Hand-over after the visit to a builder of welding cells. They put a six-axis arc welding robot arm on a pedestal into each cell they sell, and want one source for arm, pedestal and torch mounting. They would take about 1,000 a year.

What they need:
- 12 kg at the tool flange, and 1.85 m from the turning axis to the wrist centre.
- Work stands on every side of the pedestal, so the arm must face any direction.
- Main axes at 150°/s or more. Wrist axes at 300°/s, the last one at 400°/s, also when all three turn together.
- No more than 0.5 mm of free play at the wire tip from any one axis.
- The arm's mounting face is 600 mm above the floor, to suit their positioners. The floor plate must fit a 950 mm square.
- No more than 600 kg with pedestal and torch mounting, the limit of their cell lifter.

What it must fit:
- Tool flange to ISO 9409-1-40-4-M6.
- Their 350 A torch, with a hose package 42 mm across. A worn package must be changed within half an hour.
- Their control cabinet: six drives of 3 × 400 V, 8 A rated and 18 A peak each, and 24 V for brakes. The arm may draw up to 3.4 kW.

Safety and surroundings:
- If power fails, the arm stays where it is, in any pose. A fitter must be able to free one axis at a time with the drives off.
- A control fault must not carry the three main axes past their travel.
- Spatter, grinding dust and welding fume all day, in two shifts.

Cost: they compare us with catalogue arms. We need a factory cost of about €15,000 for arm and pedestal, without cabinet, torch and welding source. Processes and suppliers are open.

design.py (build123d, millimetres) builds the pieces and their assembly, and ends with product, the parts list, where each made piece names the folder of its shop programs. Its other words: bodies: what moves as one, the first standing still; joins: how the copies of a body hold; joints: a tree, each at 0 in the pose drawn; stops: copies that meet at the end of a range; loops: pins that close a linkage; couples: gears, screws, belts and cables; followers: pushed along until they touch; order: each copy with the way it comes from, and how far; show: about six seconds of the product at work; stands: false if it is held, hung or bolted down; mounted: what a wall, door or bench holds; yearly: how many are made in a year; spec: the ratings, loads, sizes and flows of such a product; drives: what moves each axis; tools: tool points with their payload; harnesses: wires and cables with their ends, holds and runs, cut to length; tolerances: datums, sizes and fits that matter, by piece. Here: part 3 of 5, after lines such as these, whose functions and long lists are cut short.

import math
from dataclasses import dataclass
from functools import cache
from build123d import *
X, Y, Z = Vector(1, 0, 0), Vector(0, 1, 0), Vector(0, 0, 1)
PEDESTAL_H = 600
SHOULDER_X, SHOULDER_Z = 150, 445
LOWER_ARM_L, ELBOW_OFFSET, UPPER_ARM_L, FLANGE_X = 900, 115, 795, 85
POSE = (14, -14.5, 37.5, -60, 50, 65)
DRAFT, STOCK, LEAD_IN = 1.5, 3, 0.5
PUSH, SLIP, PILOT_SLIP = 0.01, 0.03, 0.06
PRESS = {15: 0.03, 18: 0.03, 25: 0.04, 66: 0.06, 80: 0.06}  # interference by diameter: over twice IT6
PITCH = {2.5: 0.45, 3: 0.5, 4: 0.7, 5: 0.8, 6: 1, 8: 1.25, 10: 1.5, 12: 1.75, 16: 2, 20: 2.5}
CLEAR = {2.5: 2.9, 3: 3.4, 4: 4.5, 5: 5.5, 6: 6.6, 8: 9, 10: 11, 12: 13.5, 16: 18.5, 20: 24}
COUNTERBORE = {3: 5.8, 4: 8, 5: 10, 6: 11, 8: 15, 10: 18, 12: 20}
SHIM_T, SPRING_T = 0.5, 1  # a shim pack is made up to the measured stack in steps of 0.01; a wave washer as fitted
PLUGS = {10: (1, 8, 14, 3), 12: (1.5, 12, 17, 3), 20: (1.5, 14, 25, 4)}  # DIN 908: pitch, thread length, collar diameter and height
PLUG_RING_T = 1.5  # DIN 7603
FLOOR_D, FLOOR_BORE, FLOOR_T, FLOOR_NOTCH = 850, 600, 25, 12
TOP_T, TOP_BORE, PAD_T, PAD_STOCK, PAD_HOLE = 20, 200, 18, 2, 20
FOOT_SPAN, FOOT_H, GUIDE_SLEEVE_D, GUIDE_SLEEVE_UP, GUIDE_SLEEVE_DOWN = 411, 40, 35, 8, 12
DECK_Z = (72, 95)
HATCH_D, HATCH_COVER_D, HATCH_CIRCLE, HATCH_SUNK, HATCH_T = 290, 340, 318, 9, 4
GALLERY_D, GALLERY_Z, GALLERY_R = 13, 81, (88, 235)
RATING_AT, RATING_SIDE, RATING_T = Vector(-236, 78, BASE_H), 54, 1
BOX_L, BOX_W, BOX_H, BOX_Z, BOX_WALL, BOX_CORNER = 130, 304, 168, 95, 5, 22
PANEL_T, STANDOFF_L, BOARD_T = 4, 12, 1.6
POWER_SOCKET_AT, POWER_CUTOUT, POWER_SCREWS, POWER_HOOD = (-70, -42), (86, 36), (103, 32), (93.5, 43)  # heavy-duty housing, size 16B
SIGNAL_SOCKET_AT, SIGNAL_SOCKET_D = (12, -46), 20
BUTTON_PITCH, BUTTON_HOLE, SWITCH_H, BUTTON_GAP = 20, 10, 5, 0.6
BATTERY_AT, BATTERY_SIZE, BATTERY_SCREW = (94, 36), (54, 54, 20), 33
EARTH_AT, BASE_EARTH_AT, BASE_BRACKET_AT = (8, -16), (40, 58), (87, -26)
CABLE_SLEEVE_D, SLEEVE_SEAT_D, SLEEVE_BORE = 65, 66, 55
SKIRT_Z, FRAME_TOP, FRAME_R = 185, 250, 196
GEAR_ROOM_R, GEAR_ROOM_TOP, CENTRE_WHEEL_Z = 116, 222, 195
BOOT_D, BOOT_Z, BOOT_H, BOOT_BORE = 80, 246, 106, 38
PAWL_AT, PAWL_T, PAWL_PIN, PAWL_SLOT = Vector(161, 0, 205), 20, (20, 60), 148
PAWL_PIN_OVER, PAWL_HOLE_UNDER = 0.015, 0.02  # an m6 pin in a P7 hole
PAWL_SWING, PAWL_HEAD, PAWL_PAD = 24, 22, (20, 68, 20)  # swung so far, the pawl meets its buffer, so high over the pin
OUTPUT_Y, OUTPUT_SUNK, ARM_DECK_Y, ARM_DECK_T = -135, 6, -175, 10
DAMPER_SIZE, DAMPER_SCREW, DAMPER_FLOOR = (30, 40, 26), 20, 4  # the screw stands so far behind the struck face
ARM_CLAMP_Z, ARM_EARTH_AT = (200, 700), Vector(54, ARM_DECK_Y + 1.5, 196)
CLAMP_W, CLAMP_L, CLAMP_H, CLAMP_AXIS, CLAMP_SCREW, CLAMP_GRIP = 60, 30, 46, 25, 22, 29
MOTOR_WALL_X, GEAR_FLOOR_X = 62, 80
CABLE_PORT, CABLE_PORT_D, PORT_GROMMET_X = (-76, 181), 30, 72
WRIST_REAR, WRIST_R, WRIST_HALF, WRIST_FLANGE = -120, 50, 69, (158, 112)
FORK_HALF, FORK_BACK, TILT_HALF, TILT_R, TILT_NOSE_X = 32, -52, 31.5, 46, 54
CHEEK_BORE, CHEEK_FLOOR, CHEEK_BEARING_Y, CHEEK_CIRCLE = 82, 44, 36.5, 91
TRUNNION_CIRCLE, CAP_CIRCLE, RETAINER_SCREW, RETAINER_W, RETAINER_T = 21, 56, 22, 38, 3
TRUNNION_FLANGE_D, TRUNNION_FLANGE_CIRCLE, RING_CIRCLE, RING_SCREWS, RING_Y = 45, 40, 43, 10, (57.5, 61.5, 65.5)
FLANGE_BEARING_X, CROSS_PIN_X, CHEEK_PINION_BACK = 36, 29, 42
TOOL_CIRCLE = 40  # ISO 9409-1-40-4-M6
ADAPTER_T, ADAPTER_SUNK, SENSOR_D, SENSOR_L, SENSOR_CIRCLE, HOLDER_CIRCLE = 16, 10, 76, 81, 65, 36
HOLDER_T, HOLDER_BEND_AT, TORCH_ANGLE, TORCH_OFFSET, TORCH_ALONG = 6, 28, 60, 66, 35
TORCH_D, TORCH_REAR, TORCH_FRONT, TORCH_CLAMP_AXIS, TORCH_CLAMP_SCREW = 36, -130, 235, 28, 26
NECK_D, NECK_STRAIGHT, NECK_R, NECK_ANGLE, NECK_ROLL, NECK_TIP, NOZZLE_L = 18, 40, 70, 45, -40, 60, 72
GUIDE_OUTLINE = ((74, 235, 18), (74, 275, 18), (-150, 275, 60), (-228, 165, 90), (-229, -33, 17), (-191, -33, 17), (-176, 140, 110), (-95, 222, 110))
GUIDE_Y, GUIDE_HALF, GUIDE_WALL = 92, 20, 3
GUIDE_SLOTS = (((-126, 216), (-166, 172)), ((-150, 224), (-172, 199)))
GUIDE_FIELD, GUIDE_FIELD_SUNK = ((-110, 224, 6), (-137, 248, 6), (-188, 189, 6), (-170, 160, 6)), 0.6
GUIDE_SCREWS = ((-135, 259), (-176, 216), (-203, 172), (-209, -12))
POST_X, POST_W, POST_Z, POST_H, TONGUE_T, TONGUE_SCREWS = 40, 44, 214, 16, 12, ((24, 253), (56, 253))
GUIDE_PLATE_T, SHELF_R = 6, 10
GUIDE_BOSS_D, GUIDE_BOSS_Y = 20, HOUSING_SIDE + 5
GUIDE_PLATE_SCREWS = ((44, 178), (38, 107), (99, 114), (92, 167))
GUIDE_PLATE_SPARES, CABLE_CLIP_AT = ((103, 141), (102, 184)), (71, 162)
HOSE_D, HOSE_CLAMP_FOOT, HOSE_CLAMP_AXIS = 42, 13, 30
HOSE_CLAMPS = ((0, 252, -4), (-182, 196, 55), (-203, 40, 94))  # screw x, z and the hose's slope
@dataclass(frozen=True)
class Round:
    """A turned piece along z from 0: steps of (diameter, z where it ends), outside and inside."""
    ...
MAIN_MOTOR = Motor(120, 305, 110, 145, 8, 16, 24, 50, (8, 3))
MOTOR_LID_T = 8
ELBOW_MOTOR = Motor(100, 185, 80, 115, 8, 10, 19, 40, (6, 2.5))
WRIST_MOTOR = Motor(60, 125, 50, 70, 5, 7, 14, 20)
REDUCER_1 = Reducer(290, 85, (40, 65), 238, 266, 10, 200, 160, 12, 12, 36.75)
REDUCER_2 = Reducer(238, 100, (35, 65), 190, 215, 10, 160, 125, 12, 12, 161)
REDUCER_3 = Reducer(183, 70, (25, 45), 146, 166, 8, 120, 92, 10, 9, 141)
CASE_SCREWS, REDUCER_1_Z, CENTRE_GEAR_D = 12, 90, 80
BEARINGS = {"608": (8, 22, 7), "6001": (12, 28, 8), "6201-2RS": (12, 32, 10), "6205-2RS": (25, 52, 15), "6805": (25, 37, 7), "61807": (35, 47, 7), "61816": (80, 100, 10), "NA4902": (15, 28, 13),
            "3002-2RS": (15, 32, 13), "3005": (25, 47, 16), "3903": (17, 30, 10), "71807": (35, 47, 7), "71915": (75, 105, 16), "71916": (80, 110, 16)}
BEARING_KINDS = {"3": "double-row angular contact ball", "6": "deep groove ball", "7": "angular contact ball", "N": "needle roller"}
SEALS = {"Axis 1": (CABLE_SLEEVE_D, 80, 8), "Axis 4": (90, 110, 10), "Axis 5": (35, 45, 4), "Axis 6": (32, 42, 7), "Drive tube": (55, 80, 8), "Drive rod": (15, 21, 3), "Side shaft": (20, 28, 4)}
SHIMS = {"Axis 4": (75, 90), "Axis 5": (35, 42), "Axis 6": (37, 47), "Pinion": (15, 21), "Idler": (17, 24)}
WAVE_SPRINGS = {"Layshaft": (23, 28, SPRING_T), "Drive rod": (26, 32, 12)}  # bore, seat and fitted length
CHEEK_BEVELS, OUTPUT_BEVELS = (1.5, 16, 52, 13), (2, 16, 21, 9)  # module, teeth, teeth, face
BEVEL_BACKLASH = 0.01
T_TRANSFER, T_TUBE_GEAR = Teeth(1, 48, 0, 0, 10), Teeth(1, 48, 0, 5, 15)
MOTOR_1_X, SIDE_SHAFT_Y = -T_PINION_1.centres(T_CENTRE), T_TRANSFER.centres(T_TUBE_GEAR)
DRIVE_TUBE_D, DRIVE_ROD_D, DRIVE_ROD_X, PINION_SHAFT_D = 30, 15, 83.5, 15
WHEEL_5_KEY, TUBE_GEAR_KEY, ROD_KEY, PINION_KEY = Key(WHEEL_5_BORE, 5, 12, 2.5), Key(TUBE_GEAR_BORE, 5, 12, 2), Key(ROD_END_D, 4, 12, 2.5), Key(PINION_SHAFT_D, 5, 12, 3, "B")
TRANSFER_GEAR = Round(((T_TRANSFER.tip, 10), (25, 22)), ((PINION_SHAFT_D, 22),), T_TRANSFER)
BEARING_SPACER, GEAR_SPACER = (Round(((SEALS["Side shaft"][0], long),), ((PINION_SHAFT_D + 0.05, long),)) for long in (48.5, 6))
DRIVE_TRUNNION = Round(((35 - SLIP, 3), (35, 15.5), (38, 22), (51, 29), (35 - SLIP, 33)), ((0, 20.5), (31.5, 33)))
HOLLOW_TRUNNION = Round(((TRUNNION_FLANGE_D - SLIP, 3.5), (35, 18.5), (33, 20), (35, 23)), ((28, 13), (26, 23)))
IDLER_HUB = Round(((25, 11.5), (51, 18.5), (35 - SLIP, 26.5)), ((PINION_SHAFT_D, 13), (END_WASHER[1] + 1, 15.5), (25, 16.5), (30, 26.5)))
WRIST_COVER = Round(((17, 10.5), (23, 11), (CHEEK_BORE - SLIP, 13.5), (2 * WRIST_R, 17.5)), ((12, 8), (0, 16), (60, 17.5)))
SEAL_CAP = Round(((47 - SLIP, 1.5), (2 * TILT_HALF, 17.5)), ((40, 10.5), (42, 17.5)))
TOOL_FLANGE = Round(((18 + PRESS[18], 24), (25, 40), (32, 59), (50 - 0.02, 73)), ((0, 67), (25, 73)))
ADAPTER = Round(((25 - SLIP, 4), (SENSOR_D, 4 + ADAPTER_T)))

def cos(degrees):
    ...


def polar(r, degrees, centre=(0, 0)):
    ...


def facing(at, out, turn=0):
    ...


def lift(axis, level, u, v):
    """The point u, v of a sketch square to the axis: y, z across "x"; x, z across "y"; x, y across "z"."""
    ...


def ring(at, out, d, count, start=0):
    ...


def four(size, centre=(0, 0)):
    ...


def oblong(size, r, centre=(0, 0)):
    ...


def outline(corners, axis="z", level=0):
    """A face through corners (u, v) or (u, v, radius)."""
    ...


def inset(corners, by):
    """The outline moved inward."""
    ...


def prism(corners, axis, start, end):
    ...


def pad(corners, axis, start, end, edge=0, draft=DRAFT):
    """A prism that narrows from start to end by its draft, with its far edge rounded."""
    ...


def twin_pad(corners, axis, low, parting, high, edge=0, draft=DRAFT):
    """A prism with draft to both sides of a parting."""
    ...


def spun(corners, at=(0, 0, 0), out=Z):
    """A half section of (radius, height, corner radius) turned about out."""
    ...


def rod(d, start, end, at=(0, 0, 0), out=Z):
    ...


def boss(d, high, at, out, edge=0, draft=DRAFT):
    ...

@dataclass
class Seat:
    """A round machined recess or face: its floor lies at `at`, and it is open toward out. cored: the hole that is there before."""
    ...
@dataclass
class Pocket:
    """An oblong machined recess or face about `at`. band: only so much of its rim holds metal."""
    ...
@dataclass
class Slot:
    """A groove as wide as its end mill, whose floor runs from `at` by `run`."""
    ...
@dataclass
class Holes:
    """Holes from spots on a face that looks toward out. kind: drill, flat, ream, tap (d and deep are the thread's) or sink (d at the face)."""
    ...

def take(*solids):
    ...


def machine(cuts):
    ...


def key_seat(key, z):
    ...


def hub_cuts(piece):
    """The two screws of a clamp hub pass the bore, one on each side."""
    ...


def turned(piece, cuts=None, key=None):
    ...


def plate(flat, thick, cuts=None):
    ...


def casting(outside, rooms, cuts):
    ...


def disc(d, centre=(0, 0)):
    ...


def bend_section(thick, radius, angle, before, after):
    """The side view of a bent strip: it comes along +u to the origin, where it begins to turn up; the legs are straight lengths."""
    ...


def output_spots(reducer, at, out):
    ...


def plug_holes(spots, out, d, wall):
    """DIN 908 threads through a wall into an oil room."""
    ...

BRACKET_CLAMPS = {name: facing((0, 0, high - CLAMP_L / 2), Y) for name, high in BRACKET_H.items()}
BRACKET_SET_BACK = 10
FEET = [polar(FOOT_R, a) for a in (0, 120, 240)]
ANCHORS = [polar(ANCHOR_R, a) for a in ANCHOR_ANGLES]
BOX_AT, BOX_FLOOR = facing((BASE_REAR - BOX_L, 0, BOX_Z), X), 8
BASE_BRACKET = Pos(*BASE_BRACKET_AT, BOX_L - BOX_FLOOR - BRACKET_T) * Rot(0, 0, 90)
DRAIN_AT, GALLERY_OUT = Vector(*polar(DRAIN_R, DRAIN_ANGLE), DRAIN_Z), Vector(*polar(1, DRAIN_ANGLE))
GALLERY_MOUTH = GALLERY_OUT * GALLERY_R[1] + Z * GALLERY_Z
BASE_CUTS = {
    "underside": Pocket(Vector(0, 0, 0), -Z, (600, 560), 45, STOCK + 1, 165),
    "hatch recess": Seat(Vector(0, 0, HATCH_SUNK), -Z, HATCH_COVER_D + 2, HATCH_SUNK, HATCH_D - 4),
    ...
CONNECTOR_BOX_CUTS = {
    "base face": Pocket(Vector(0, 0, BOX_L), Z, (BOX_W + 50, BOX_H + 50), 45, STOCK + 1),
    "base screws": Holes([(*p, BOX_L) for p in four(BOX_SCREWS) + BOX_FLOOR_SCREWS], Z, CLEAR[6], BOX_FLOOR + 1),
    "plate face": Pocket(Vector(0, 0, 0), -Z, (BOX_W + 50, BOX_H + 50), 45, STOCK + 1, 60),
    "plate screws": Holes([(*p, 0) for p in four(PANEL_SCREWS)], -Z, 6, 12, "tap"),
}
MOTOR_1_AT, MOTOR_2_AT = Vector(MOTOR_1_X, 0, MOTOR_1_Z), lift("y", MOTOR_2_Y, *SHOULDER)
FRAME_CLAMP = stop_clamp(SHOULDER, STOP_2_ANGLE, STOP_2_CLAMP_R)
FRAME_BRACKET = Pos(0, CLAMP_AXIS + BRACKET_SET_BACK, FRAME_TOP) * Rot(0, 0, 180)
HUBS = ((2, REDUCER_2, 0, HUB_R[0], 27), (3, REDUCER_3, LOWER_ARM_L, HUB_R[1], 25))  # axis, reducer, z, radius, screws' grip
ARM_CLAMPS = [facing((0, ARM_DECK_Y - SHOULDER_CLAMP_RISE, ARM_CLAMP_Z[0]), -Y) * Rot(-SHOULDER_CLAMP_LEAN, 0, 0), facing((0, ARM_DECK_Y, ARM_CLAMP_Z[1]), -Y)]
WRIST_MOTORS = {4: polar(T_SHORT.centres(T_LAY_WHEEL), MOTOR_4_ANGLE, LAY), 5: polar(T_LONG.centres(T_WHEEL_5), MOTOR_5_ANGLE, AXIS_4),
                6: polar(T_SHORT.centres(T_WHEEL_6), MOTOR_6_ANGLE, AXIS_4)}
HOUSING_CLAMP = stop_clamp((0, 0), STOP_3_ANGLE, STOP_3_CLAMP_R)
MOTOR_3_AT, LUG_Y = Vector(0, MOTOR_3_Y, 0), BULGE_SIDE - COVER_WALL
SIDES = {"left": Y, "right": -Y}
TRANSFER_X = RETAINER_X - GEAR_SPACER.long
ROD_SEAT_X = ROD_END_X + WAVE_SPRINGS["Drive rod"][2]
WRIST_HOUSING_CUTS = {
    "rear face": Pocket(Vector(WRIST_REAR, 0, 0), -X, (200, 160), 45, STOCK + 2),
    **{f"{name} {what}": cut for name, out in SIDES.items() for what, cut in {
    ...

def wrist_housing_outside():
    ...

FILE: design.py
def wrist_housing_rooms():
    gear_rooms = [boss(CHEEK_BORE - 2 * STOCK, WRIST_HALF + 2 - CHEEK_FLOOR, out * (WRIST_HALF + 2 + STOCK), -out, 4) for out in SIDES.values()]
    return [pad(oblong((54, 56), 10), "x", FORK_BACK + STOCK + 2, ROD_SEAT_X + 6, 8), *gear_rooms]


def make_wrist_housing():
    return casting(wrist_housing_outside(), wrist_housing_rooms()[:1], WRIST_HOUSING_CUTS)


def bearing_retainer_flat():
    return outline(oblong((RETAINER_W, 2 * RETAINER_SCREW + 12), 11)).cut(disc(27), *[disc(CLEAR[4], (0, side * RETAINER_SCREW)) for side in (-1, 1)]).face()


def make_bearing_retainer():
    return plate(bearing_retainer_flat(), RETAINER_T)


DRIVE_TRUNNION_Y, HOLLOW_TRUNNION_Y, COVER_Y = TILT_HALF - 3, TILT_HALF - 6, WRIST_HALF - WRIST_COVER.outside[2][1]
IDLER_HUB_Y = HOLLOW_TRUNNION_Y + BEARINGS["NA4902"][2] + SHIM_T
IDLER_END_Y = IDLER_HUB_Y + IDLER_HUB.inside[0][1]
TRUNNION_FLANGE_SCREWS = [polar(TRUNNION_FLANGE_CIRCLE / 2, a) for a in range(60, 301, 30)]
TILT_PLUG_AT = X * (5 - TILT_R)
TILT_HOUSING_CUTS = {
    "left face": Seat(Y * TILT_HALF, Y, 130, STOCK + 2),
    "trunnion pilot": Seat(Y * DRIVE_TRUNNION_Y, Y, 35, TILT_HALF - DRIVE_TRUNNION_Y, fit=True),
    "trunnion screws": Holes(ring(Y * DRIVE_TRUNNION_Y, Y, TRUNNION_CIRCLE, 6, 30), Y, 6, 11, "tap"),
    "zero mark": Slot(Vector(0, TILT_HALF - 9, TILT_R - 0.5), Y, Z * 6, 9),
    "right face": Seat(-Y * TILT_HALF, -Y, 130, STOCK + 2),
    "trunnion seat": Seat(-Y * HOLLOW_TRUNNION_Y, -Y, TRUNNION_FLANGE_D, TILT_HALF - HOLLOW_TRUNNION_Y, fit=True),
    "pinion room": Seat(-Y * 11, -Y, 35, HOLLOW_TRUNNION_Y - 11),
    "flange screws": Holes([lift("y", -HOLLOW_TRUNNION_Y, *p) for p in TRUNNION_FLANGE_SCREWS], -Y, 2.5, 5.5, "tap"),
    "nose face": Seat(X * TILT_NOSE_X, X, 80, STOCK + 2),
    "bearing seat": Seat(X * (FLANGE_BEARING_X - SHIM_T), X, 47, TILT_NOSE_X - FLANGE_BEARING_X + SHIM_T, fit=True),
    "gear room": Seat(X * 11.5, X, 44, FLANGE_BEARING_X - SHIM_T - 11.5),
    "toe room": Seat(X * 8.5, X, 38, 3),
    "cap screws": Holes(ring(X * TILT_NOSE_X, X, CAP_CIRCLE, 6, 30), X, 3, 8, "tap"),
    "plug face": Holes([-X * TILT_R], -X, 16, TILT_R + TILT_PLUG_AT.X, "flat"),
    "plug": plug_holes([TILT_PLUG_AT], -X, 10, 7),
    "oil way": Holes([TILT_PLUG_AT], -X, 8, TILT_R + 5),
}

@cache
def tilt_housing_outside():
    with BuildPart() as part:
        half = [(0, TILT_HALF + STOCK + 1), (TILT_R - 6.5, TILT_HALF + STOCK + 1), (TILT_R, TILT_HALF - 2.5)]
        add(spun(half + [(r, -y) for r, y in half[::-1]], out=Y))
        add(rod(2 * TILT_HALF - 0.4, 0, TILT_NOSE_X + STOCK + 1, out=X))
        add(twin_pad(four((2 * (TILT_NOSE_X + STOCK), 2 * (TILT_HALF + STOCK))), "z", -TILT_R - 1, 0, TILT_R + 1), mode=Mode.INTERSECT)
    return part.part


def make_tilt_housing():
    return casting(tilt_housing_outside(), [], TILT_HOUSING_CUTS)


def ring_screws(hub_y):
    """The threads for a cheek wheel, in a hub that begins at hub_y."""
    return Holes(ring(Z * (RING_Y[0] - hub_y), Z, RING_CIRCLE, RING_SCREWS), Z, 4, 8.5, "tap")


DRIVE_TRUNNION_CUTS = {"screws": Holes(ring(Z * DRIVE_TRUNNION.inside[0][1], Z, TRUNNION_CIRCLE, 6, 30), Z, CLEAR[6], 21.5), "wheel screws": ring_screws(DRIVE_TRUNNION_Y)}
HOLLOW_TRUNNION_CUTS = {"screws": Holes([(*p, 0) for p in TRUNNION_FLANGE_SCREWS], -Z, CLEAR[2.5], 4.5)}
IDLER_HUB_CUTS = {"wheel screws": ring_screws(IDLER_HUB_Y)}
WRIST_COVER_CUTS = {"screws": Holes(ring((0, 0, WRIST_COVER.long), Z, CHEEK_CIRCLE, 6, 30), Z, CLEAR[3], 5),
                    "countersinks": Holes(ring((0, 0, WRIST_COVER.long), Z, CHEEK_CIRCLE, 6, 30), Z, 6.72, 0, "sink")}
SEAL_CAP_CUTS = {"counterbores": Holes(ring((0, 0, SEAL_CAP.long), Z, CAP_CIRCLE, 6, 30), Z, COUNTERBORE[3], 6, "flat"),
                 "screws": Holes(ring((0, 0, SEAL_CAP.long - 6), Z, CAP_CIRCLE, 6, 30), Z, CLEAR[3], 11),
                 "zero mark": Slot(Vector(-26, 0, SEAL_CAP.long - 3), Z, -X * 8, 3)}
TOOL_FLANGE_CUTS = {"tool screws": Holes(ring((0, 0, TOOL_FLANGE.long), Z, TOOL_CIRCLE, 4, 45), Z, 6, 16, "tap"),
                    "pin hole": Holes([(TOOL_CIRCLE / 2, 0, TOOL_FLANGE.long)], Z, 6, 7, "ream"),
                    "zero mark": Slot(Vector(-26, 0, TOOL_FLANGE.long - 14.5), Z, -X * 4, 14.5),
                    "cross pin": Holes([(10, 0, TOOL_FLANGE.long + CROSS_PIN_X - FLANGE_X)], X, 4, 21, point=118)}
ADAPTER_CUTS = {"counterbores": Holes(ring((0, 0, ADAPTER.long), Z, TOOL_CIRCLE, 4, 45), Z, 19, ADAPTER_SUNK, "flat"),
                "screws": Holes(ring((0, 0, ADAPTER.long - ADAPTER_SUNK), Z, TOOL_CIRCLE, 4, 45), Z, CLEAR[6], ADAPTER_T - ADAPTER_SUNK + 1),
                "pin hole": Holes([(TOOL_CIRCLE / 2, 0, ADAPTER.long)], Z, 6.1, ADAPTER_T + 1),
                "sensor screws": Holes(ring((0, 0, ADAPTER.long), Z, SENSOR_CIRCLE, 4), Z, CLEAR[5], ADAPTER_T + 1)}


def make_bearing_spacer():
    return turned(BEARING_SPACER)


def make_gear_spacer():
    return turned(GEAR_SPACER)


def make_drive_trunnion():
    return turned(DRIVE_TRUNNION, DRIVE_TRUNNION_CUTS)


def make_hollow_trunnion():
    return turned(HOLLOW_TRUNNION, HOLLOW_TRUNNION_CUTS)


def make_idler_hub():
    return turned(IDLER_HUB, IDLER_HUB_CUTS, PINION_KEY)


def make_wrist_cover():
    return turned(WRIST_COVER, WRIST_COVER_CUTS)


def make_seal_cap():
    return turned(SEAL_CAP, SEAL_CAP_CUTS)


def make_tool_flange():
    return turned(TOOL_FLANGE, TOOL_FLANGE_CUTS)


# ==== Torch mount and hose guide

def make_insulating_adapter():
    return turned(ADAPTER, ADAPTER_CUTS)


# The holder lies on the sensor at z = 0; its leaf turns up beyond y = HOLDER_BEND_AT and carries the torch clamp.
HOLDER_R, HOLDER_HALF, HOLDER_LEAF, HOLDER_REACH = 8, 28, 54, TORCH_OFFSET + 38
HOLDER_LEAF_AT = Pos(0, HOLDER_BEND_AT, HOLDER_R + HOLDER_T) * Rot(90 - TORCH_ANGLE, 0, 0) * Pos(0, 0, -HOLDER_R)
TORCH_CLAMP = HOLDER_LEAF_AT * Pos(TORCH_OFFSET, TORCH_ALONG, 0)
TORCH_HOLDER_CUTS = {"clamp threads": Holes([(TORCH_CLAMP * Pos(side * TORCH_CLAMP_SCREW, 0, 0)).position for side in (-1, 1)], TORCH_CLAMP.z_axis.direction, 6, HOLDER_T + 3, "tap"),
                     "sensor screws": Holes(ring((0, 0, 0), -Z, HOLDER_CIRCLE, 4, 45), -Z, CLEAR[6], HOLDER_T + 1)}
HOLDER_WING = [(HOLDER_HALF, 16), (HOLDER_REACH, 16, 6), (HOLDER_REACH, HOLDER_LEAF, 6), (HOLDER_HALF, HOLDER_LEAF)]


def make_torch_holder():
    with BuildPart() as part:
        section = bend_section(HOLDER_T, HOLDER_R, 90 - TORCH_ANGLE, HOLDER_BEND_AT + HOLDER_HALF, HOLDER_LEAF)
        extrude(outline([(u + HOLDER_BEND_AT, *rest) for u, *rest in section], "x"), HOLDER_HALF, both=True)
        add(prism(HOLDER_WING, "z", -HOLDER_T, 0).moved(HOLDER_LEAF_AT))
        machine(TORCH_HOLDER_CUTS)
    return part.part


# The guide plate's outer face is z = 0, x runs with the housing's x and y with its z; the shelf turns in over the housing.
SHELF_BEND_AT, SHELF_L = POST_Z - GUIDE_PLATE_T - SHELF_R, 39
SHELF_X = (POST_X - POST_W / 2, POST_X + POST_W / 2)
GUIDE_PLATE_OUTLINE = [(SHELF_X[0], SHELF_BEND_AT), (22, 94, 5), (110, 100, 5), (112, 130, 5), (136, 134, 5), (130, 196, 8), (SHELF_X[1], 194, 3), (SHELF_X[1], SHELF_BEND_AT)]
POST_INSET = GUIDE_BOSS_Y + GUIDE_PLATE_T - GUIDE_Y
POST_SCREWS = [POST_X - 12, POST_X + 12]
GUIDE_PLATE_CUTS = {"post screws": Holes([(x, POST_Z - GUIDE_PLATE_T, POST_INSET) for x in POST_SCREWS], -Y, CLEAR[5], GUIDE_PLATE_T + 1),
                    "countersinks": Holes([(x, POST_Z - GUIDE_PLATE_T, POST_INSET) for x in POST_SCREWS], -Y, 11.2, 0, "sink")}
GUIDE_PLATE_HOLES = [*GUIDE_PLATE_SCREWS, *GUIDE_PLATE_SPARES]


def make_guide_plate():
    with BuildPart() as part:
        extrude(outline(GUIDE_PLATE_OUTLINE), GUIDE_PLATE_T, dir=Z)
        section = bend_section(GUIDE_PLATE_T, SHELF_R, 90, 0.01, SHELF_L)
        add(prism([(u + SHELF_BEND_AT, *rest) for u, *rest in section], "x", *SHELF_X))
        with Locations(*GUIDE_PLATE_HOLES):
            Cylinder(CLEAR[8] / 2, 2 * GUIDE_PLATE_T, mode=Mode.SUBTRACT)
        machine(GUIDE_PLATE_CUTS)
    return part.part


POST_DEPTH, TONGUE_H = 32, 34
GUIDE_POST_CUTS = {
    **{f"{name} cheek": Pocket(Vector(0, 0, POST_H + 25) + out * (TONGUE_T / 2), out, (POST_W + 30, 50), 10.5, (POST_DEPTH - TONGUE_T) / 2) for name, out in SIDES.items()},
    "shell screws": Holes([(x - POST_X, TONGUE_T / 2, z - POST_Z) for x, z in TONGUE_SCREWS], Y, 4.5, TONGUE_T + 1),
    "plate screws": Holes([(x - POST_X, 0, 0) for x in POST_SCREWS], -Z, 5, 13, "tap"),
}


def make_guide_post():
    return plate(outline(four((POST_W, POST_DEPTH))), POST_H + TONGUE_H, GUIDE_POST_CUTS)


# The shells part on y = 0; side 1 is the outer shell and -1 the inner one.
def guide_body(side):
    """With the sunk field round its slots."""
    return pad(GUIDE_OUTLINE, "y", 0, side * GUIDE_HALF, 7, 3).cut(pad(GUIDE_FIELD, "y", side * (GUIDE_HALF + 1), side * (GUIDE_HALF - GUIDE_FIELD_SUNK), draft=20))


def guide_room(side):
    with BuildPart() as room:
        add(pad(inset(GUIDE_OUTLINE, GUIDE_WALL), "y", 0, side * (GUIDE_HALF - GUIDE_WALL), 4, 3))
        add(pad(oblong((POST_W + 2, 24), 1.5, (POST_X, POST_Z + POST_H + 4)), "y", 0, side * (TONGUE_T / 2 + 0.3), draft=5))
        for spots, short in ((GUIDE_SCREWS, 0), (TONGUE_SCREWS, TONGUE_T / 2)):
            take(*[boss(10, GUIDE_HALF - 2 - short, lift("y", side * (GUIDE_HALF - 2), *p), -Y * side, draft=1) for p in spots])
    return room.part


def guide_pins(side):
    """Slots and screw holes, all drawn toward the parting."""
    out = Y * side
    pins = [boss(5.2 if side > 0 else 3.6, GUIDE_HALF + 1 if side > 0 else GUIDE_HALF - 2.5, lift("y", 0, *p), out, draft=0.7) for p in GUIDE_SCREWS + TONGUE_SCREWS]
    for a, b in GUIDE_SLOTS:
        slot = pad(oblong((math.dist(a, b), 8), 3.5), "z", 10, GUIDE_HALF + 1, draft=3)
        pins.append(slot.moved(Location(Plane((lift("y", 0, *a) + lift("y", 0, *b)) / 2, x_dir=lift("y", 0, *b) - lift("y", 0, *a), z_dir=out))))
    return pins + [boss(7, 11, lift("y", -10, x, z), out, draft=1) for x, z, slope in HOSE_CLAMPS if side < 0]


def guide_shell(side):
    with BuildPart() as part:
        add(guide_body(side))
        take(guide_room(side))
        take(*guide_pins(side))
    return part.part


def make_outer_guide_shell():
    return guide_shell(1)


def make_inner_guide_shell():
    return guide_shell(-1)


# ==== Bought parts

CAP_HEAD = {2.5: 4.5, 3: 5.5, 4: 7, 5: 8.5, 6: 10, 8: 13, 10: 16, 12: 18, 16: 24}
HEX_KEY = {2.5: 2, 3: 2.5, 4: 3, 5: 4, 6: 5, 8: 6, 10: 8, 12: 10, 16: 14, 20: 10}


def hexagon(flats, start, end):
    return prism([polar(flats / 2 / cos(30), 60 * k) for k in range(6)], "z", start, end)


def built(solids, less=()):
    with BuildPart() as part:
        add(list(solids))
        for solid in less:
            take(solid)
    return part.part


@cache
def make_screw(name):
    standard, size = name.split()
    d, long = map(float, size.lstrip("M").split("x"))
    shank = [(0, -long), (d / 2 - 0.4, -long), (d / 2, 0.4 - long)]
    if standard == "ISO4762":
        top, key, head = d, HEX_KEY[d], [(d / 2, 0), (CAP_HEAD[d] / 2, 0), (CAP_HEAD[d] / 2, 0.9 * d), (CAP_HEAD[d] / 2 - 0.1 * d, d)]
    elif standard == "ISO10642":
        top, key, head = 0, 0.6 * d, [(d / 2, -0.62 * d), (1.12 * d, 0)]
    else:
        top, key, head = 0.55 * d, 0.6 * d, [(d / 2, 0), (0.88 * d, 0), (0.88 * d, 0.15 * d), (0.6 * d, 0.55 * d, 0.3 * d)]
    return built([spun(shank + head + [(0, top)])], [hexagon(key, top - 0.4 * d, top)])


def make_washer(bore, d, thick):
    return built([rod(d, 0, thick)], [rod(bore, 0, thick)])


def make_shim(name):
    return make_washer(SHIMS[name][0] + 0.1, SHIMS[name][1] - 0.1, SHIM_T)


def make_wave_spring(name):
    bore, seat, long = WAVE_SPRINGS[name]
    return make_washer(bore, seat - 0.3, long)


def make_circlip():
    lugs = [Vector(*polar(19.5, side * 12)) for side in (-1, 1)]
    return built([rod(40, 0, 1.5), *[rod(5.6, 0, 1.5, p) for p in lugs]], [rod(33, 0, 1.5), prism(four((20, 2), (20, 0)), "z", 0, 1.5), *[rod(2.5, 0, 1.5, p) for p in lugs]])


def make_nut(d, flats, high):
    return built([hexagon(flats, 0, high)], [rod(d, 0, high)])


def make_dowel(d, long):
    return turned(Round(((d, long),)))


def make_pawl_pin():
    d, long = PAWL_PIN
    return turned(Round(((d + PAWL_PIN_OVER, long),), ((0, long - 18), (10, long))))


def make_key(key):
    return built([prism(oblong((key.wide, key.long), (key.wide / 2 - 0.01) * (key.form == "A")), "x", 0, key.wide)])


def make_anchor():
    return built([rod(20, -FLOOR_T, 28), rod(50, 0, 4), hexagon(30, 4, 22)])


def make_oil_plug(d):
    """With its sealing ring under the collar."""
    pitch, long, collar, high = PLUGS[d]
    return built([rod(d, PLUG_RING_T - long, 0), boss(collar, high + PLUG_RING_T, (0, 0, 0), Z, 0.5, 0)], [hexagon(d / 2, -1, high + PLUG_RING_T)])


def make_gallery_plug():
    return built([rod(GALLERY_D + 0.1, -6, 0)], [rod(GALLERY_D - 2, -5, 0)])


@cache
def make_bearing_ring(number, inner):
    bore, d, wide = BEARINGS[number]
    split, land, edge = (bore + 0.32 * (d - bore)) / 2, (bore + 0.68 * (d - bore)) / 2, 0.3
    seat, way = (bore / 2, 1) if inner else (d / 2, -1)
    half = [*([(split, 0)] if inner else [(split + 0.25, 0.6), (land, 0.6), (land, 0)]), (seat + way * edge, 0), (seat, edge)]
    return built([spun(half + [(r, wide - z) for r, z in half[::-1]])])


def make_lip_seal(name):
    bore, d, wide = SEALS[name]
    a, b = bore / 2, d / 2
    return built([spun([(b, 0), (b, wide), (a + 0.6, wide), (a, 0.4 * wide), (a, 0.2 * wide), (a + 1.2, 0.2 * wide), (a + 1.6, 0.7 * wide), (b - 1.2, 0.7 * wide), (b - 1.2, 0)])])


def rotor_shape(motor, gap):
    """Shaft, magnets, brake disc and resolver."""
    steps = [(motor.shaft + 2, -0.95), (0.3 * motor.side, -0.93), (motor.shaft + 2, -0.86), (0.6 * motor.side, -0.78), (motor.shaft + 2, -0.75), (0.52 * motor.side, -0.62), (motor.shaft + 2, -0.16)]
    ends = [z for d, z in steps[1:]] + [0]
    return [rod(d + (2 * gap if d > motor.shaft + 2 else gap / 5), z * motor.long - gap / 5, end * motor.long + gap / 5) for (d, z), end in zip(steps, ends)]


def motor_sockets(motor):
    """The mouths of the power and the resolver socket, and the way the plugs come out."""
    if motor is WRIST_MOTOR:
        return [Vector(-8, side * 10, -motor.long - 8) for side in (1, -1)], X
    return [Vector(motor.side / 2 + (13 if motor is MAIN_MOTOR else 8), side * 15, 42 - motor.long) for side in (1, -1)], Z


@cache
def make_motor_stator(motor):
    side, cap = motor.side, 0.17 * motor.long
    square = lambda less, cut: [p for k in range(4) for p in (polar(math.hypot(side / 2 - less, side / 2 - cut), 90 * k + way * math.degrees(math.atan2(side / 2 - cut, side / 2 - less))) for way in (-1, 1))]
    with BuildPart() as part:
        add(prism(oblong((side, side), 10), "z", -motor.flange, 0))
        add(prism([(*p, 3) for p in square(3, 0.2 * side)], "z", cap - motor.long, -motor.flange))
        add(pad([(*p, 4) for p in square(0, 0.2 * side)], "z", cap - motor.long, -motor.long, 2, 0.5))
        add(spun([(motor.shaft / 2 + 10, 0), (motor.pilot / 2 - 0.01, 0), (motor.pilot / 2 - 0.01, 3), (motor.shaft / 2 + 10, 3)]))
        if motor is WRIST_MOTOR:
            add(prism(oblong((16, 40), 2, (-16, 0)), "z", -motor.long - 15, 1 - motor.long))
        else:
            out = motor_sockets(motor)[0][0].X - side / 2
            add(prism(oblong((2 * out + 4, 58), 4, (side / 2 + out - 2, 0)), "z", 14 - motor.long, 42 - motor.long))
            add([boss(9, 3, (*p, -motor.long), -Z, 1.5) for p in four((0.6 * side, 0.6 * side))])
        for p in ring((0, 0, 0), Z, motor.circle, 4, 45):
            take(rod(CLEAR[motor.screw], -motor.flange, 0, p), rod(CAP_HEAD[motor.screw] + 4, -motor.long, -motor.flange, p))
        if motor is MAIN_MOTOR:
            # Square end cover, with its seam and the screw in its middle
            take(prism(four((side + 2, side + 2)), "z", -motor.long, MOTOR_LID_T + 1 - motor.long).cut(prism(square(1.5, 0.2 * side + 2), "z", -motor.long, 0)))
            add([pad(oblong((side, side), 8), "z", MOTOR_LID_T - motor.long, -motor.long, 2), boss(14, 5, -Z * motor.long, -Z, 1.5)])
            take(hexagon(6, -motor.long - 5, -motor.long - 1))
        for solid in rotor_shape(motor, 0.5):
            take(solid)
    return part.part


def motor_key(motor, start, end, play=0):
    wide, top = motor.key[0], motor.shaft / 2 + motor.key[1] + play
    return prism(four((top, wide), (top / 2, 0)), "z", start, end)


@cache
def make_motor_rotor(motor, keyed=False):
    key = [motor_key(motor, 10, motor.shaft_l - 4)] if keyed else []
    return built([*rotor_shape(motor, 0), rod(motor.shaft, 0, motor.shaft_l), *key])


def carrier_shape(unit, gap):
    pilot = (unit.output - PILOT_SLIP) / 2
    return spun([(0, -gap), (pilot + gap, -gap), (pilot + gap, 20 - gap), (unit.output / 2 + 6 + gap, 20 - gap),
                 (unit.output / 2 + 6 + gap, unit.long - 12 + gap), (unit.output / 2 + gap, unit.long - 12 + gap), (unit.output / 2 + gap, unit.long + gap), (0, unit.long + gap)])


def input_shape(unit, gap):
    if unit is REDUCER_1:
        top = GEAR_ROOM_TOP + 10 - REDUCER_1_Z
        steps = ((98, 60, 75), (90, 75, CENTRE_WHEEL_Z - REDUCER_1_Z), (CENTRE_GEAR_D + PRESS[CENTRE_GEAR_D], 75, top - 10), (CENTRE_GEAR_D, 75, top))
    else:
        steps = ((46, unit.long - 50, unit.long - 38), (38, unit.long - 38, unit.long + 10))
    return [rod(d + 2 * gap, a - gap, b + gap) for d, a, b in steps]


def make_reducer_case(unit):
    holes = [rod(CLEAR[unit.screw], *unit.flange, p) for p in ring((0, 0, 0), Z, unit.circle, CASE_SCREWS, 15)]
    return built([rod(unit.pilot - PILOT_SLIP, 10, unit.long), rod(unit.d, *unit.flange)], [carrier_shape(unit, 0.05), *holes])


def make_reducer_carrier(unit):
    holes = [rod(unit.output_screw, 0, 2 * unit.output_screw, p) for p in output_spots(unit, (0, 0, 0), Z)]
    return built([carrier_shape(unit, 0)], [*input_shape(unit, 0.05), *holes, *([rod(71, 0, unit.long)] if unit is REDUCER_1 else [])])


def make_reducer_input(unit, motor=None):
    """Hollow, or bored and keyed for the motor's shaft."""
    start = unit.long - 33
    return built(input_shape(unit, 0), [rod(motor.shaft + 0.01, start, 200), motor_key(motor, start, 200, 0.3).rotate(Axis.Z, 180)] if motor else [rod(70, 0, 200)])


def bevel_gear(pair, large, topped, hub, gap_on_x=False, cuts=None):
    """A straight bevel gear with its apex at the origin and its hub toward +z; the heel's tips are turned off to `topped`.
    hub: the half section from the heel round the back to the toe. A tooth, or a gap, lies on +x."""
    module, *counts, face = pair
    count, mate = counts[::-1] if large else counts
    cone, reach = math.atan2(count, mate), module * math.hypot(count, mate) / 2
    base, toe, middle = math.asin(math.sin(cone) * cos(20)), 1 - face / reach, Vector(math.sin(cone), 0, math.cos(cone))
    sunk, root, tip = (cone + math.atan(high * module / reach) for high in (-1.4, -1.25, 1))

    def involute(lean):
        lean = max(lean, base)
        return math.acos(math.cos(lean) / math.cos(base)) / math.sin(base) - math.acos(math.tan(base) / math.tan(lean))

    def heel(lean, side):
        half = side * ((math.pi / 2 - BEVEL_BACKLASH / module) / count + involute(cone) - involute(lean))
        ray = Vector(math.sin(lean) * math.cos(half), math.sin(lean) * math.sin(half), math.cos(lean))
        return ray * (reach / ray.dot(middle))

    def profile(part):
        up, down = ([heel(sunk + (tip - sunk) * k / 10, side) * part for k in range(11)[::side]] for side in (1, -1))
        return Wire([Edge.make_spline(up), Edge.make_line(up[-1], down[0]), Edge.make_spline(down), Edge.make_line(down[-1], up[0])])

    tooth, foot = (Solid.make_loft([profile(toe + 0.005), profile(0.995)], True) & rod(topped, 0, reach)).solid(), heel(root, 0)
    with BuildPart() as part:
        revolve(outline([(toe * foot.X, toe * foot.Z), (foot.X, foot.Z), (foot.X, hub[0][1]), *hub, (hub[-1][0], toe * foot.Z)], "y"), Axis.Z)
        add([tooth.rotate(Axis.Z, 360 * (k + gap_on_x / 2) / count) for k in range(count)])
        machine(cuts or {})
    return part.part


SIDE_SHAFT_END, IDLER_SHAFT_END, END_THREAD = TRANSFER_GEAR.long - TRANSFER_X - 0.5, IDLER_END_Y - 0.5, 16


def pinion_shaft(pair, topped, back, hub_at, key_at, end, gap_on_x=False):
    """Ground for its bearings up to hub_at, and to a push fit from there on."""
    r, seat = PINION_SHAFT_D / 2, (PINION_SHAFT_D - PUSH) / 2
    cuts = {"key seat": key_seat(PINION_KEY, key_at), "end thread": Holes([Z * end], Z, 6, END_THREAD, "flat")}
    return bevel_gear(pair, False, topped, [(r, back, 0.3), (r, hub_at - LEAD_IN), (seat, hub_at), (seat, end - LEAD_IN), (seat - LEAD_IN, end), (0, end)], gap_on_x, cuts)


SIDE_KEY_AT, IDLER_KEY_AT = TRANSFER_GEAR.long / 2 - TRANSFER_X, (IDLER_HUB_Y + IDLER_SHAFT_END) / 2


def make_cheek_bevel_pinion():
    return pinion_shaft(CHEEK_BEVELS, 26, CHEEK_PINION_BACK, -TRANSFER_X, SIDE_KEY_AT, SIDE_SHAFT_END)


def make_output_bevel_pinion():
    return pinion_shaft(OUTPUT_BEVELS, 34, HOLLOW_TRUNNION_Y, IDLER_HUB_Y, IDLER_KEY_AT, IDLER_SHAFT_END, True)


def make_cheek_bevel_wheel():
    seat, web, back = (y - SIDE_SHAFT_Y for y in RING_Y)
    holes = {"screws": Holes(ring(Z * web, Z, RING_CIRCLE, RING_SCREWS), Z, CLEAR[4], web - seat + 1)}
    return bevel_gear(CHEEK_BEVELS, True, 80, [(25.8, back), (25.8, web), (17.5, web), (17.5, seat), (25.8, seat)], True, holes)


def make_output_bevel_wheel():
    return bevel_gear(OUTPUT_BEVELS, True, 43, [(15.5, 21), (15.5, FLANGE_BEARING_X), (9, FLANGE_BEARING_X)], True, {"cross pin": Holes([(16, 0, CROSS_PIN_X)], X, 4, 33)})


def make_damper():
    deep, wide, high = DAMPER_SIZE
    return built([pad(oblong((deep, wide), 3, (-deep / 2, 0)), "z", 0, high, 2, 0)], [rod(CLEAR[6], 0, high, -X * DAMPER_SCREW), rod(COUNTERBORE[6], DAMPER_FLOOR, high, -X * DAMPER_SCREW)])


def make_pawl_pad():
    return built([prism(oblong(PAWL_PAD[:2], 3), "z", 0, PAWL_PAD[2])])


def make_cable_boot(bore):
    """The harness turns freely in it, up to its neck under the clamp of axis 1."""
    rim, at = FRAME_TOP - BOOT_Z, Y * BRACKET_SET_BACK

    def body(wall):
        return spun([(0, 0), (BOOT_BORE / 2 + wall, 0), (BOOT_BORE / 2 + wall, BOOT_H - 24), (bore / 2 + wall, BOOT_H - 6), (bore / 2 + wall, BOOT_H), (0, BOOT_H)], at)
    return built([rod(BOOT_D, 0, rim), body(2.5)], [body(0)])


def make_sleeve_bush():
    """Its rounded collar lies under the cable sleeve's mouth, at z = 0."""
    r, wall, collar = SLEEVE_BORE / 2 - 0.05, 2, 8
    return built([spun([(r, 0), (r, 40), (r - wall, 40, 1.5), (r - wall, -collar, collar - 1), (r + collar, -collar, 2), (r + collar, 0)])])


def make_port_grommet(bore):
    return built([spun([(bore / 2, 0, 1), (CABLE_PORT_D / 2 + 1, 0, 1), (CABLE_PORT_D / 2 + 1, 16, 1), (bore / 2, 16, 1)])])


def make_cable_clip():
    """A foot with a springy finger, under which a spare lead is parked."""
    return built([pad(oblong((12, 24), 2), "z", 0, 14, 1), prism([(0, 12), (24, 10, 10), (52, -6), (50, -10), (23, 5, 10), (0, 7)], "z", 10, 13)])


@cache
def make_clamp(bore, wide=CLAMP_W, axis=CLAMP_AXIS, high=CLAMP_H, screw=CLAMP_SCREW):
    holes = [solid for side in (-1, 1) for solid in (rod(CLEAR[6], 0, high, X * side * screw), rod(COUNTERBORE[6], CLAMP_GRIP, high, X * side * screw))]
    return built([pad(oblong((wide, CLAMP_L), 8), "z", 0, high, 2, 0)], [rod(bore, -CLAMP_L, CLAMP_L, Z * axis, Y), *holes])


def make_hose_clamp():
    """Its foot is screwed on at the origin; the hose runs along x."""
    centre = (0, HOSE_CLAMP_FOOT, HOSE_CLAMP_AXIS)
    return built([rod(HOSE_D + 10, -11, 11, centre, X), prism(oblong((21, HOSE_CLAMP_FOOT + 14), 4, (0, HOSE_CLAMP_FOOT / 2 - 1)), "z", 0, 14)], [rod(HOSE_D + 1, -12, 12, centre, X), rod(6, 0, 10)])


def make_power_socket():
    """Bulkhead housing with its insert; the flange lies on z = 0 and the insert reaches through the plate."""
    body = [prism(oblong((POWER_SCREWS[0] + 10, POWER_HOOD[1] + 0.4), 4), "z", 0, 4), prism(oblong(POWER_HOOD, 5), "z", 4, 28), prism(oblong((POWER_CUTOUT[0] - 2, POWER_CUTOUT[1] - 2), 3), "z", -10, 0)]
    return built(body, [rod(CLEAR[4], 0, 4, (*p, 0)) for p in four(POWER_SCREWS)] + [prism(oblong((84, 34), 3), "z", 16, 28)])


GLAND = facing((0, 44, 32), Y)


def make_power_plug():
    return built([prism(oblong((84, 34), 3), "z", -12, 0), pad(oblong(POWER_HOOD, 7), "z", 0, 58, 4, 2), GLAND * hexagon(34, -26, -16), GLAND * boss(32, 16, -Z * 16, Z, 4)])


def make_signal_socket():
    return built([hexagon(26, 0, 4), rod(SIGNAL_SOCKET_D, -14, 18)])


def make_signal_nut():
    return built([hexagon(25, 0, 4)], [rod(SIGNAL_SOCKET_D, 0, 4)])


def make_signal_plug():
    return built([rod(27, 0, 22), boss(23, 34, (0, 0, 22), Z, 3, 4)], [rod(SIGNAL_SOCKET_D, 0, 12)])


def make_button_cap():
    """A rubber cap that snaps into the plate, with a plunger on its membrane; its outer flange lies on z = 0."""
    r, tip = BUTTON_HOLE / 2, SWITCH_H + BUTTON_GAP - STANDOFF_L
    skirt = [(r, 0), (r, -PANEL_T), (r + 0.7, -PANEL_T), (r - 0.6, -PANEL_T - 1.5), (r - 1.3, -PANEL_T - 1.5), (r - 1.3, 2.2)]
    return built([spun([(0, 3), (r + 2, 3, 2.5), (r + 2, 0), *skirt, (1.8, 2.2), (1.8, tip), (0, tip)])])


def make_battery():
    ears = prism(oblong((2 * BATTERY_SCREW + 10, 12), 4), "z", 0, 4)
    return built([pad(oblong(BATTERY_SIZE[:2], 5), "z", 0, BATTERY_SIZE[2], 3), ears], [rod(CLEAR[4], 0, 4, X * side * BATTERY_SCREW) for side in (-1, 1)])


def make_collision_sensor():
    r = SENSOR_D / 2
    bellows = [(r - 13 + 3 * (k % 2), 46 + 4 * k, 1) for k in range(7)]
    body = spun([(0, 0), (r, 0), (r, 8, 1), (r - 11, 8), (r - 11, 42), *bellows, (r - 12, 74), (r - 12, SENSOR_L, 1), (0, SENSOR_L)])
    return built([body], [rod(CLEAR[5], 0, 8, p) for p in ring((0, 0, 0), Z, SENSOR_CIRCLE, 4)] + [rod(6, -12, 0, p) for p in ring((0, 0, SENSOR_L), Z, HOLDER_CIRCLE, 4, 45)])


def make_torch_body():
    """Along z, with the clamp at the origin: barrel, and the ribbed nut that holds the neck."""
    r = TORCH_D / 2
    ribs = [(r + 1 + 3 * (k % 2), TORCH_FRONT - 92 + 5 * k, 1) for k in range(18)]
    return built([spun([(0, TORCH_REAR), (r, TORCH_REAR), (r, TORCH_FRONT - 98), *ribs, (r - 3, TORCH_FRONT), (0, TORCH_FRONT)])], [rod(NECK_D - PRESS[NECK_D], TORCH_FRONT - 25, TORCH_FRONT)])


NECK_END = Pos(NECK_R, 0, NECK_STRAIGHT) * Rot(0, NECK_ANGLE, 0) * Pos(-NECK_R, 0, NECK_TIP)


def make_torch_neck():
    def tube(d):
        bend = Solid.revolve(disc(d).moved(Pos(0, 0, NECK_STRAIGHT)), NECK_ANGLE, Axis((NECK_R, 0, NECK_STRAIGHT), Y))
        return [rod(d, -25, NECK_STRAIGHT), bend, rod(d, -NECK_TIP, 20).moved(NECK_END)]
    return built(tube(NECK_D), tube(6))


def make_contact_tip():
    return built([spun([(0.7, -8), (3, -8), (3, 0), (5, 0), (5, 36), (2.5, 50), (0.7, 50)])])


def make_gas_nozzle():
    bore = (NECK_D - PRESS[NECK_D]) / 2
    return built([spun([(bore, 0), (13, 0), (13, 45, 20), (9.5, NOZZLE_L), (8, NOZZLE_L), (bore, 45)])])



FRAME = Pos(0, 0, PEDESTAL_H) * Rot(0, 0, 180)
BASE = FRAME * Rot(0, 0, -POSE[0])
LOWER = FRAME * Pos(SHOULDER_X, 0, SHOULDER_Z) * Rot(0, POSE[1], 0)
ELBOW = LOWER * Pos(0, 0, LOWER_ARM_L) * Rot(0, POSE[2], 0)
NOSE = ELBOW * Pos(0, 0, ELBOW_OFFSET)
TUBE = NOSE * Rot(POSE[3], 0, 0)
WRIST = TUBE * Pos(UPPER_ARM_L, 0, 0)
TILT = WRIST * Rot(0, POSE[4], 0)
SPINDLE = TILT * Rot(POSE[5], 0, 0)
TOOL = SPINDLE * facing(X * FLANGE_X, X)
HOLDER = TOOL * Pos(0, 0, ADAPTER_T + SENSOR_L)
TORCH = HOLDER * TORCH_CLAMP * Pos(0, 0, TORCH_CLAMP_AXIS) * Rot(-90, 0, 0)
NECK = TORCH * Pos(0, 0, TORCH_FRONT) * Rot(0, 0, NECK_ROLL)
PANEL = BASE * BOX_AT
PANEL_OUT = PANEL * Pos(0, 0, -PANEL_T)
POWER_SOCKET, SIGNAL_SOCKET = PANEL_OUT * facing((*POWER_SOCKET_AT, 0), -Z), PANEL_OUT * facing((*SIGNAL_SOCKET_AT, 0), -Z)
GUIDE_PLATE = ELBOW * facing(Y * (GUIDE_BOSS_Y + GUIDE_PLATE_T), -Y)
BRACKETS = {"Base": PANEL * BASE_BRACKET, "Axis 1": FRAME * FRAME_BRACKET}
EARTHS = {"Base": PANEL * facing((*BASE_EARTH_AT, BOX_L - BOX_FLOOR), -Z), "Arm": LOWER * facing(ARM_EARTH_AT, -Y)}
REDUCERS = {1: (REDUCER_1, facing(Z * REDUCER_1_Z, Z)), 2: (REDUCER_2, facing(Y * OUTPUT_Y, Y)), 3: (REDUCER_3, facing(Y * OUTPUT_Y, Y))}

MOTORS = {1: (MAIN_MOTOR, FRAME * facing(MOTOR_1_AT, -Z, -90)), 2: (MAIN_MOTOR, FRAME * facing(MOTOR_2_AT, -Y, 180)), 3: (ELBOW_MOTOR, ELBOW * facing(MOTOR_3_AT, -Y, 180)),
          **{n: (WRIST_MOTOR, ELBOW * facing((MOTOR_WALL_X, *WRIST_MOTORS[n]), X, turn)) for n, turn in ((4, 180), (5, 180), (6, 270))}}
CLAMPS = {**{name: at * BRACKET_CLAMPS[name] for name, at in BRACKETS.items()}, "Frame": FRAME * FRAME_CLAMP, "Shoulder": LOWER * ARM_CLAMPS[0], "Elbow": LOWER * ARM_CLAMPS[1], "Housing": ELBOW * HOUSING_CLAMP}
HOSE_HOLDS = [ELBOW * facing((x, GUIDE_Y - GUIDE_HALF, z), -Y, slope) for x, z, slope in HOSE_CLAMPS]

WHITE, CREAM, RED, BLACK, GREY = "#e6e6e1 paint", "#e4e0cb paint", "#c4262b plastic", "black plastic", "#7c7a7e paint"
IRON, ALUMINIUM, STEEL, GEAR_STEEL, SHAFT_STEEL, BAR_ALUMINIUM = "ductile iron", "aluminium A356", "mild steel S235", "case-hardening steel 16MnCr5", "alloy steel 42CrMo4", "aluminium 6061-T6"
PIECES, PLACES, BODY_OF, JOINS = {}, {}, {}, []

# Cap screws are class 12.9, torqued as such in steel and iron and as class 8.8 in aluminium (M5 5.5, M6 9.5, M8 23 N m).
# All screws on moving links are set in thread lock, which no join names
# Every joint face of an oil room or of the connector box, the cable sleeve's seat and the screws of motor 3 take anaerobic sealant, which isn't drawn
# Bearings, seals, dowels and keys are drawn at their nominal sizes: their "press" comes from their own tolerances


def point(place, *at):
    return list((place * Pos(*(at or (0, 0, 0)))).position)


def way(place, direction):
    return list((place * Pos(Vector(direction).normalized())).position - place.position)


def names(name):
    return [f"{name}-{k + 1}" for k in range(len(PLACES[name]))] if name in PLACES else [name]


def listed(name, body, places, entry):
    PIECES[name], PLACES[name] = entry, places if isinstance(places, list) else [places]
    BODY_OF.update(zip(names(name), body if isinstance(body, list) else [body] * len(PLACES[name])))


def made(name, body, places, material, finish="steel"):
    listed(name, body, places, {"folder": name.lower().replace(" ", "_"), "material": material, "finish": finish})


def bought(name, body, places, what, **words):
    listed(name, body, places, {"bought": what, **words})


def screws(name, body, link, places, what):
    bought(name, body, [link * p for p in places], what)


def join(a, b, how="press"):
    first, second = names(a), names(b)
    JOINS.extend([p, q, how] for p, q in zip(first, second * len(first) if len(second) == 1 else second))


def bearing(name, number, places, shaft, housing):
    bore, d, wide = BEARINGS[number]
    what = f"{BEARING_KINDS[number[0]]} bearing {number}, {bore} x {d} x {wide}"
    grams = 0.0056 * math.pi / 4 * (d * d - bore * bore) * wide
    for side, seat, share in (("inner", shaft, 0.3), ("outer", housing, 0.7)):
        bodies = [BODY_OF[n] for n in names(seat)]
        bought(f"{name} {side} ring", bodies if len(bodies) > 1 else bodies[0], places, what, material="bearing steel 100Cr6", finish="steel", grams=round(share * grams, 1))
        join(f"{name} {side} ring", seat)


def seal(name, body, places, seat):
    bought(f"{name} seal", body, places, "radial shaft seal {} x {} x {}".format(*SEALS[name]), material="rubber FKM", finish="black rubber")
    join(f"{name} seal", seat)


def shim(name, body, places):
    bought(f"{name} shim", body, places, "pack of shim rings {} x {}, made up at assembly".format(*SHIMS[name]), material="spring steel", finish="steel")


def wave_spring(name, body, places, what):
    bought(f"{name} wave spring", body, places, what.format(*WAVE_SPRINGS[name]), material="spring steel", finish="blackened steel")


def keys(name, key, seats):
    """seats: for each copy its shaft, which copy of that, and the key seat."""
    bought(name, [BODY_OF[names(shaft)[k]] for shaft, k, seat in seats], [PLACES[shaft][k] * Pos(seat.at + seat.run / 2) for shaft, k, seat in seats],
           f"parallel key DIN 6885 {key.form} {key.wide} x {key.wide} x {key.long}", material="steel C45", finish="steel")
    for copy, (shaft, k, seat) in zip(names(name), seats):
        join(copy, names(shaft)[k])


def clamp_on(name, pinions, piece):
    """pinions: for each motor, its pinion's copy and place."""
    seats = hub_cuts(piece)["clamp screws"].places()
    bought(name, [f"rotor {n}" for n in pinions for seat in seats], [at * seat for copy, at in pinions.values() for seat in seats], "ISO4762 M{}x{}".format(*piece.screw))
    for n, (copy, at) in pinions.items():
        join(copy, f"Motor {n} rotor", "clamp")


def tapped(spots, d, deep):
    return [{"male": False, "d": d, "pitch": PITCH[d], "from": list(p), "to": list(p + Z * deep)} for p in spots]


def oil_plugs(name, body, places, d, finish):
    pitch, long = PLUGS[d][:2]
    bought(name, body, places, f"screw plug M{d} x {pitch} DIN 908 with sealing ring", material=STEEL, finish=finish,
           threads=[{"male": True, "d": d, "pitch": pitch, "from": [0, 0, 0], "to": [0, 0, PLUG_RING_T - long]}])


def earth_point(name, body, long):
    bought(f"{name} earth washer", body, EARTHS[name], "serrated lock washer DIN 6798 A 6.4", material="stainless steel 304", finish="steel")
    screws(f"{name} earth screw", body, EARTHS[name], [Pos(0, 0, 0.7)], f"ISO7380 M6x{long}")


def meshed(toward, turn, count, mate_count):
    """The turn of a gear that stands `toward` degrees from one of `count` teeth at `turn`, so that they mesh."""
    return toward + 180 + 180 / mate_count + (toward - turn) * count / mate_count


def drive_unit(n, body, rating, grams):
    motor, at = MOTORS[n]
    what = f"AC servo motor {n}, 400 V, {rating}, with resolver and oil seal"
    bought(f"Motor {n} stator", body, at, what, material="steel C45", finish=WHITE if motor is MAIN_MOTOR else "black paint", grams=grams[0])
    bought(f"Motor {n} rotor", f"rotor {n}", at, what, material="steel C45", finish="steel", grams=grams[1])
    screws(f"Motor {n} screw", body, at, [facing(p, -Z) for p in ring(-Z * motor.flange, Z, motor.circle, 4, 45)], "ISO4762 M5x16" if motor is WRIST_MOTOR else "ISO4762 M8x25")


def reducer_unit(n, case, carrier, driver, grams, lengths):
    """case and carrier: the body, and the link's frame on the axis."""
    unit, at = REDUCERS[n]
    what = f"cycloidal reducer {n}, {unit.d} mm, {unit.ratio}:1, with angular contact main bearings and output seal"
    words = {"material": "alloy steel 42CrMo4"}
    bought(f"Reducer {n} case", case[0], case[1] * at, what, finish=WHITE, grams=grams[0], **words)
    bought(f"Reducer {n} carrier", carrier[0], carrier[1] * at, what, finish="steel", grams=grams[1], threads=tapped(output_spots(unit, (0, 0, 0), Z), unit.output_screw, 2 * unit.output_screw), **words)
    bought(f"Reducer {n} input gear", driver, case[1] * at, what, finish="steel", grams=grams[2], **words)
    screws(f"Reducer {n} case screw", case[0], case[1] * at, [facing(p, -Z) for p in ring(Z * unit.flange[0], Z, unit.circle, CASE_SCREWS, 15)], f"ISO4762 M{unit.screw}x{lengths[0]}")
    grip = REDUCER_1_Z - DECK_Z[0] if n == 1 else HUBS[n - 2][4]
    screws(f"Reducer {n} carrier screw", carrier[0], carrier[1] * at, [facing(p, -Z) for p in output_spots(unit, -Z * grip, Z)], f"ISO4762 M{unit.output_screw}x{lengths[1]}")


def cable_clamp(name, body, bore):
    bought(f"{name} cable clamp", body, CLAMPS[name], f"two-piece cable clamp, {bore} mm", material="PA6", finish="#d9d9d4 plastic")
    screws(f"{name} clamp screw", body, CLAMPS[name], [Pos(side * CLAMP_SCREW, 0, CLAMP_GRIP) for side in (-1, 1)], f"ISO4762 M6x{35 if name in BRACKETS else 40}")


TRUNK_D, ARM_TRUNK_D = 24, 19

CHEEK_RATIO, OUTPUT_RATIO, HALF_TOOTH = CHEEK_BEVELS[2] / CHEEK_BEVELS[1], OUTPUT_BEVELS[2] / OUTPUT_BEVELS[1], 180 / T_TRANSFER.count
# The idler is set two teeth on and its cheek wheel two screws on, so that the gears of tube and rod line up as the wrist slides over them.
IDLER_TURN = OUTPUT_RATIO * POSE[5] + 2 * 360 / OUTPUT_BEVELS[1]
IDLER_WHEEL_TURN = IDLER_TURN + 2 * 360 / RING_SCREWS
SIDE_TURNS = (CHEEK_RATIO * POSE[4], -CHEEK_RATIO * (POSE[4] + IDLER_WHEEL_TURN))
TUBE_TURN, ROD_TURN = (POSE[3] + HALF_TOOTH - turn for turn in SIDE_TURNS)
TUBE_SHAFT, ROD_SHAFT, IDLER = NOSE * Rot(TUBE_TURN, 0, 0), NOSE * Rot(ROD_TURN, 0, 0), TILT * Rot(0, IDLER_TURN, 0)
SIDE_SHAFTS = [WRIST * Pos(side * SIDE_SHAFT_Y) * Rot(turn, 0, 0) for side, turn in zip(SIDES.values(), SIDE_TURNS)]

# ---- Pedestal and base
FLOOR = BASE * Pos(0, 0, -PEDESTAL_H)
made("Floor flange", "base", FLOOR, STEEL, CREAM)
made("Pedestal shell", "base", FLOOR * Pos(0, 0, FLOOR_T) * Rot(0, 0, 90), STEEL, CREAM)
made("Top plate", "base", BASE * Pos(0, 0, -PAD_T - TOP_T), STEEL, CREAM)
made("Rear pad", "base", BASE * Pos(0, 0, -PAD_T), STEEL, "#8a8573 paint")
made("Mirrored rear pad", "base", BASE * Pos(0, 0, -PAD_T), STEEL, "#8a8573 paint")
made("Front pad", "base", BASE * Pos(0, 0, -PAD_T), STEEL, CREAM)
made("Guide sleeve", "base", [BASE * Pos(*p, -GUIDE_SLEEVE_DOWN) for p in FEET[1:]], "steel C45")
bought("Floor anchor", "base", [FLOOR * Pos(*p, FLOOR_T) for p in ANCHORS], "chemical anchor M20 with washer and nut", material=STEEL, finish="zinc steel")
made("Base", "base", BASE, IRON, WHITE)
screws("Foot washer", "base", BASE, [Pos(*p, FOOT_H) for p in FEET], "ISO7089 M16")
screws("Foot bolt", "base", BASE, [Pos(*p, FOOT_H + 3) for p in FEET], "ISO4762 M16x80")
PIECES["Foot bolt"]["finish"] = "blackened steel"
made("Bottom plate", "base", BASE * Pos(0, 0, HATCH_SUNK - HATCH_T), STEEL, "zinc steel")
screws("Bottom plate screw", "base", BASE, BASE_CUTS["hatch screws"].places(HATCH_T), "ISO7380 M6x12")
made("Cable sleeve", "base", BASE * Pos(0, 0, DECK_Z[0] - 4), "steel C45")
bought("Sleeve bush", "base", PLACES["Cable sleeve"], f"bell-mouth end bush for a conduit of {SLEEVE_BORE} mm bore", material="PA6", finish=BLACK)
made("Rating plate", "base", BASE * Pos(RATING_AT), "aluminium 5052-H32", "#33383a paint")
oil_plugs("Drain plug", "base", BASE * Pos(DRAIN_AT), 20, "blackened steel")
bought("Gallery plug", "base", BASE * Location(Plane(GALLERY_MOUTH, z_dir=GALLERY_OUT)), f"expanding cup plug, {GALLERY_D} mm", material=STEEL, finish=WHITE)
cable_clamp("Base", "base", TRUNK_D)
earth_point("Base", "base", 25)
for pair in (("Pedestal shell", "Floor flange"), ("Top plate", "Pedestal shell"), ("Rear pad", "Top plate"), ("Mirrored rear pad", "Top plate"), ("Front pad", "Top plate")):
    join(*pair, "weld")  # MAG fillet welds
join("Cable sleeve", "Base")
join("Sleeve bush", "Cable sleeve", "glue")
join("Gallery plug", "Base")
join("Rating plate", "Base", "glue")

# ---- Connector box
made("Connector box", "base", PANEL, ALUMINIUM, "#15171f paint")
screws("Connector box screw", "base", BASE, BASE_CUTS["box screws"].places(BOX_FLOOR), "ISO4762 M6x16")
made("Connector plate", "base", PANEL_OUT, STEEL, "#15171f paint")
screws("Connector plate screw", "base", PANEL, CONNECTOR_BOX_CUTS["plate screws"].places(PANEL_T), "ISO7380 M6x12")
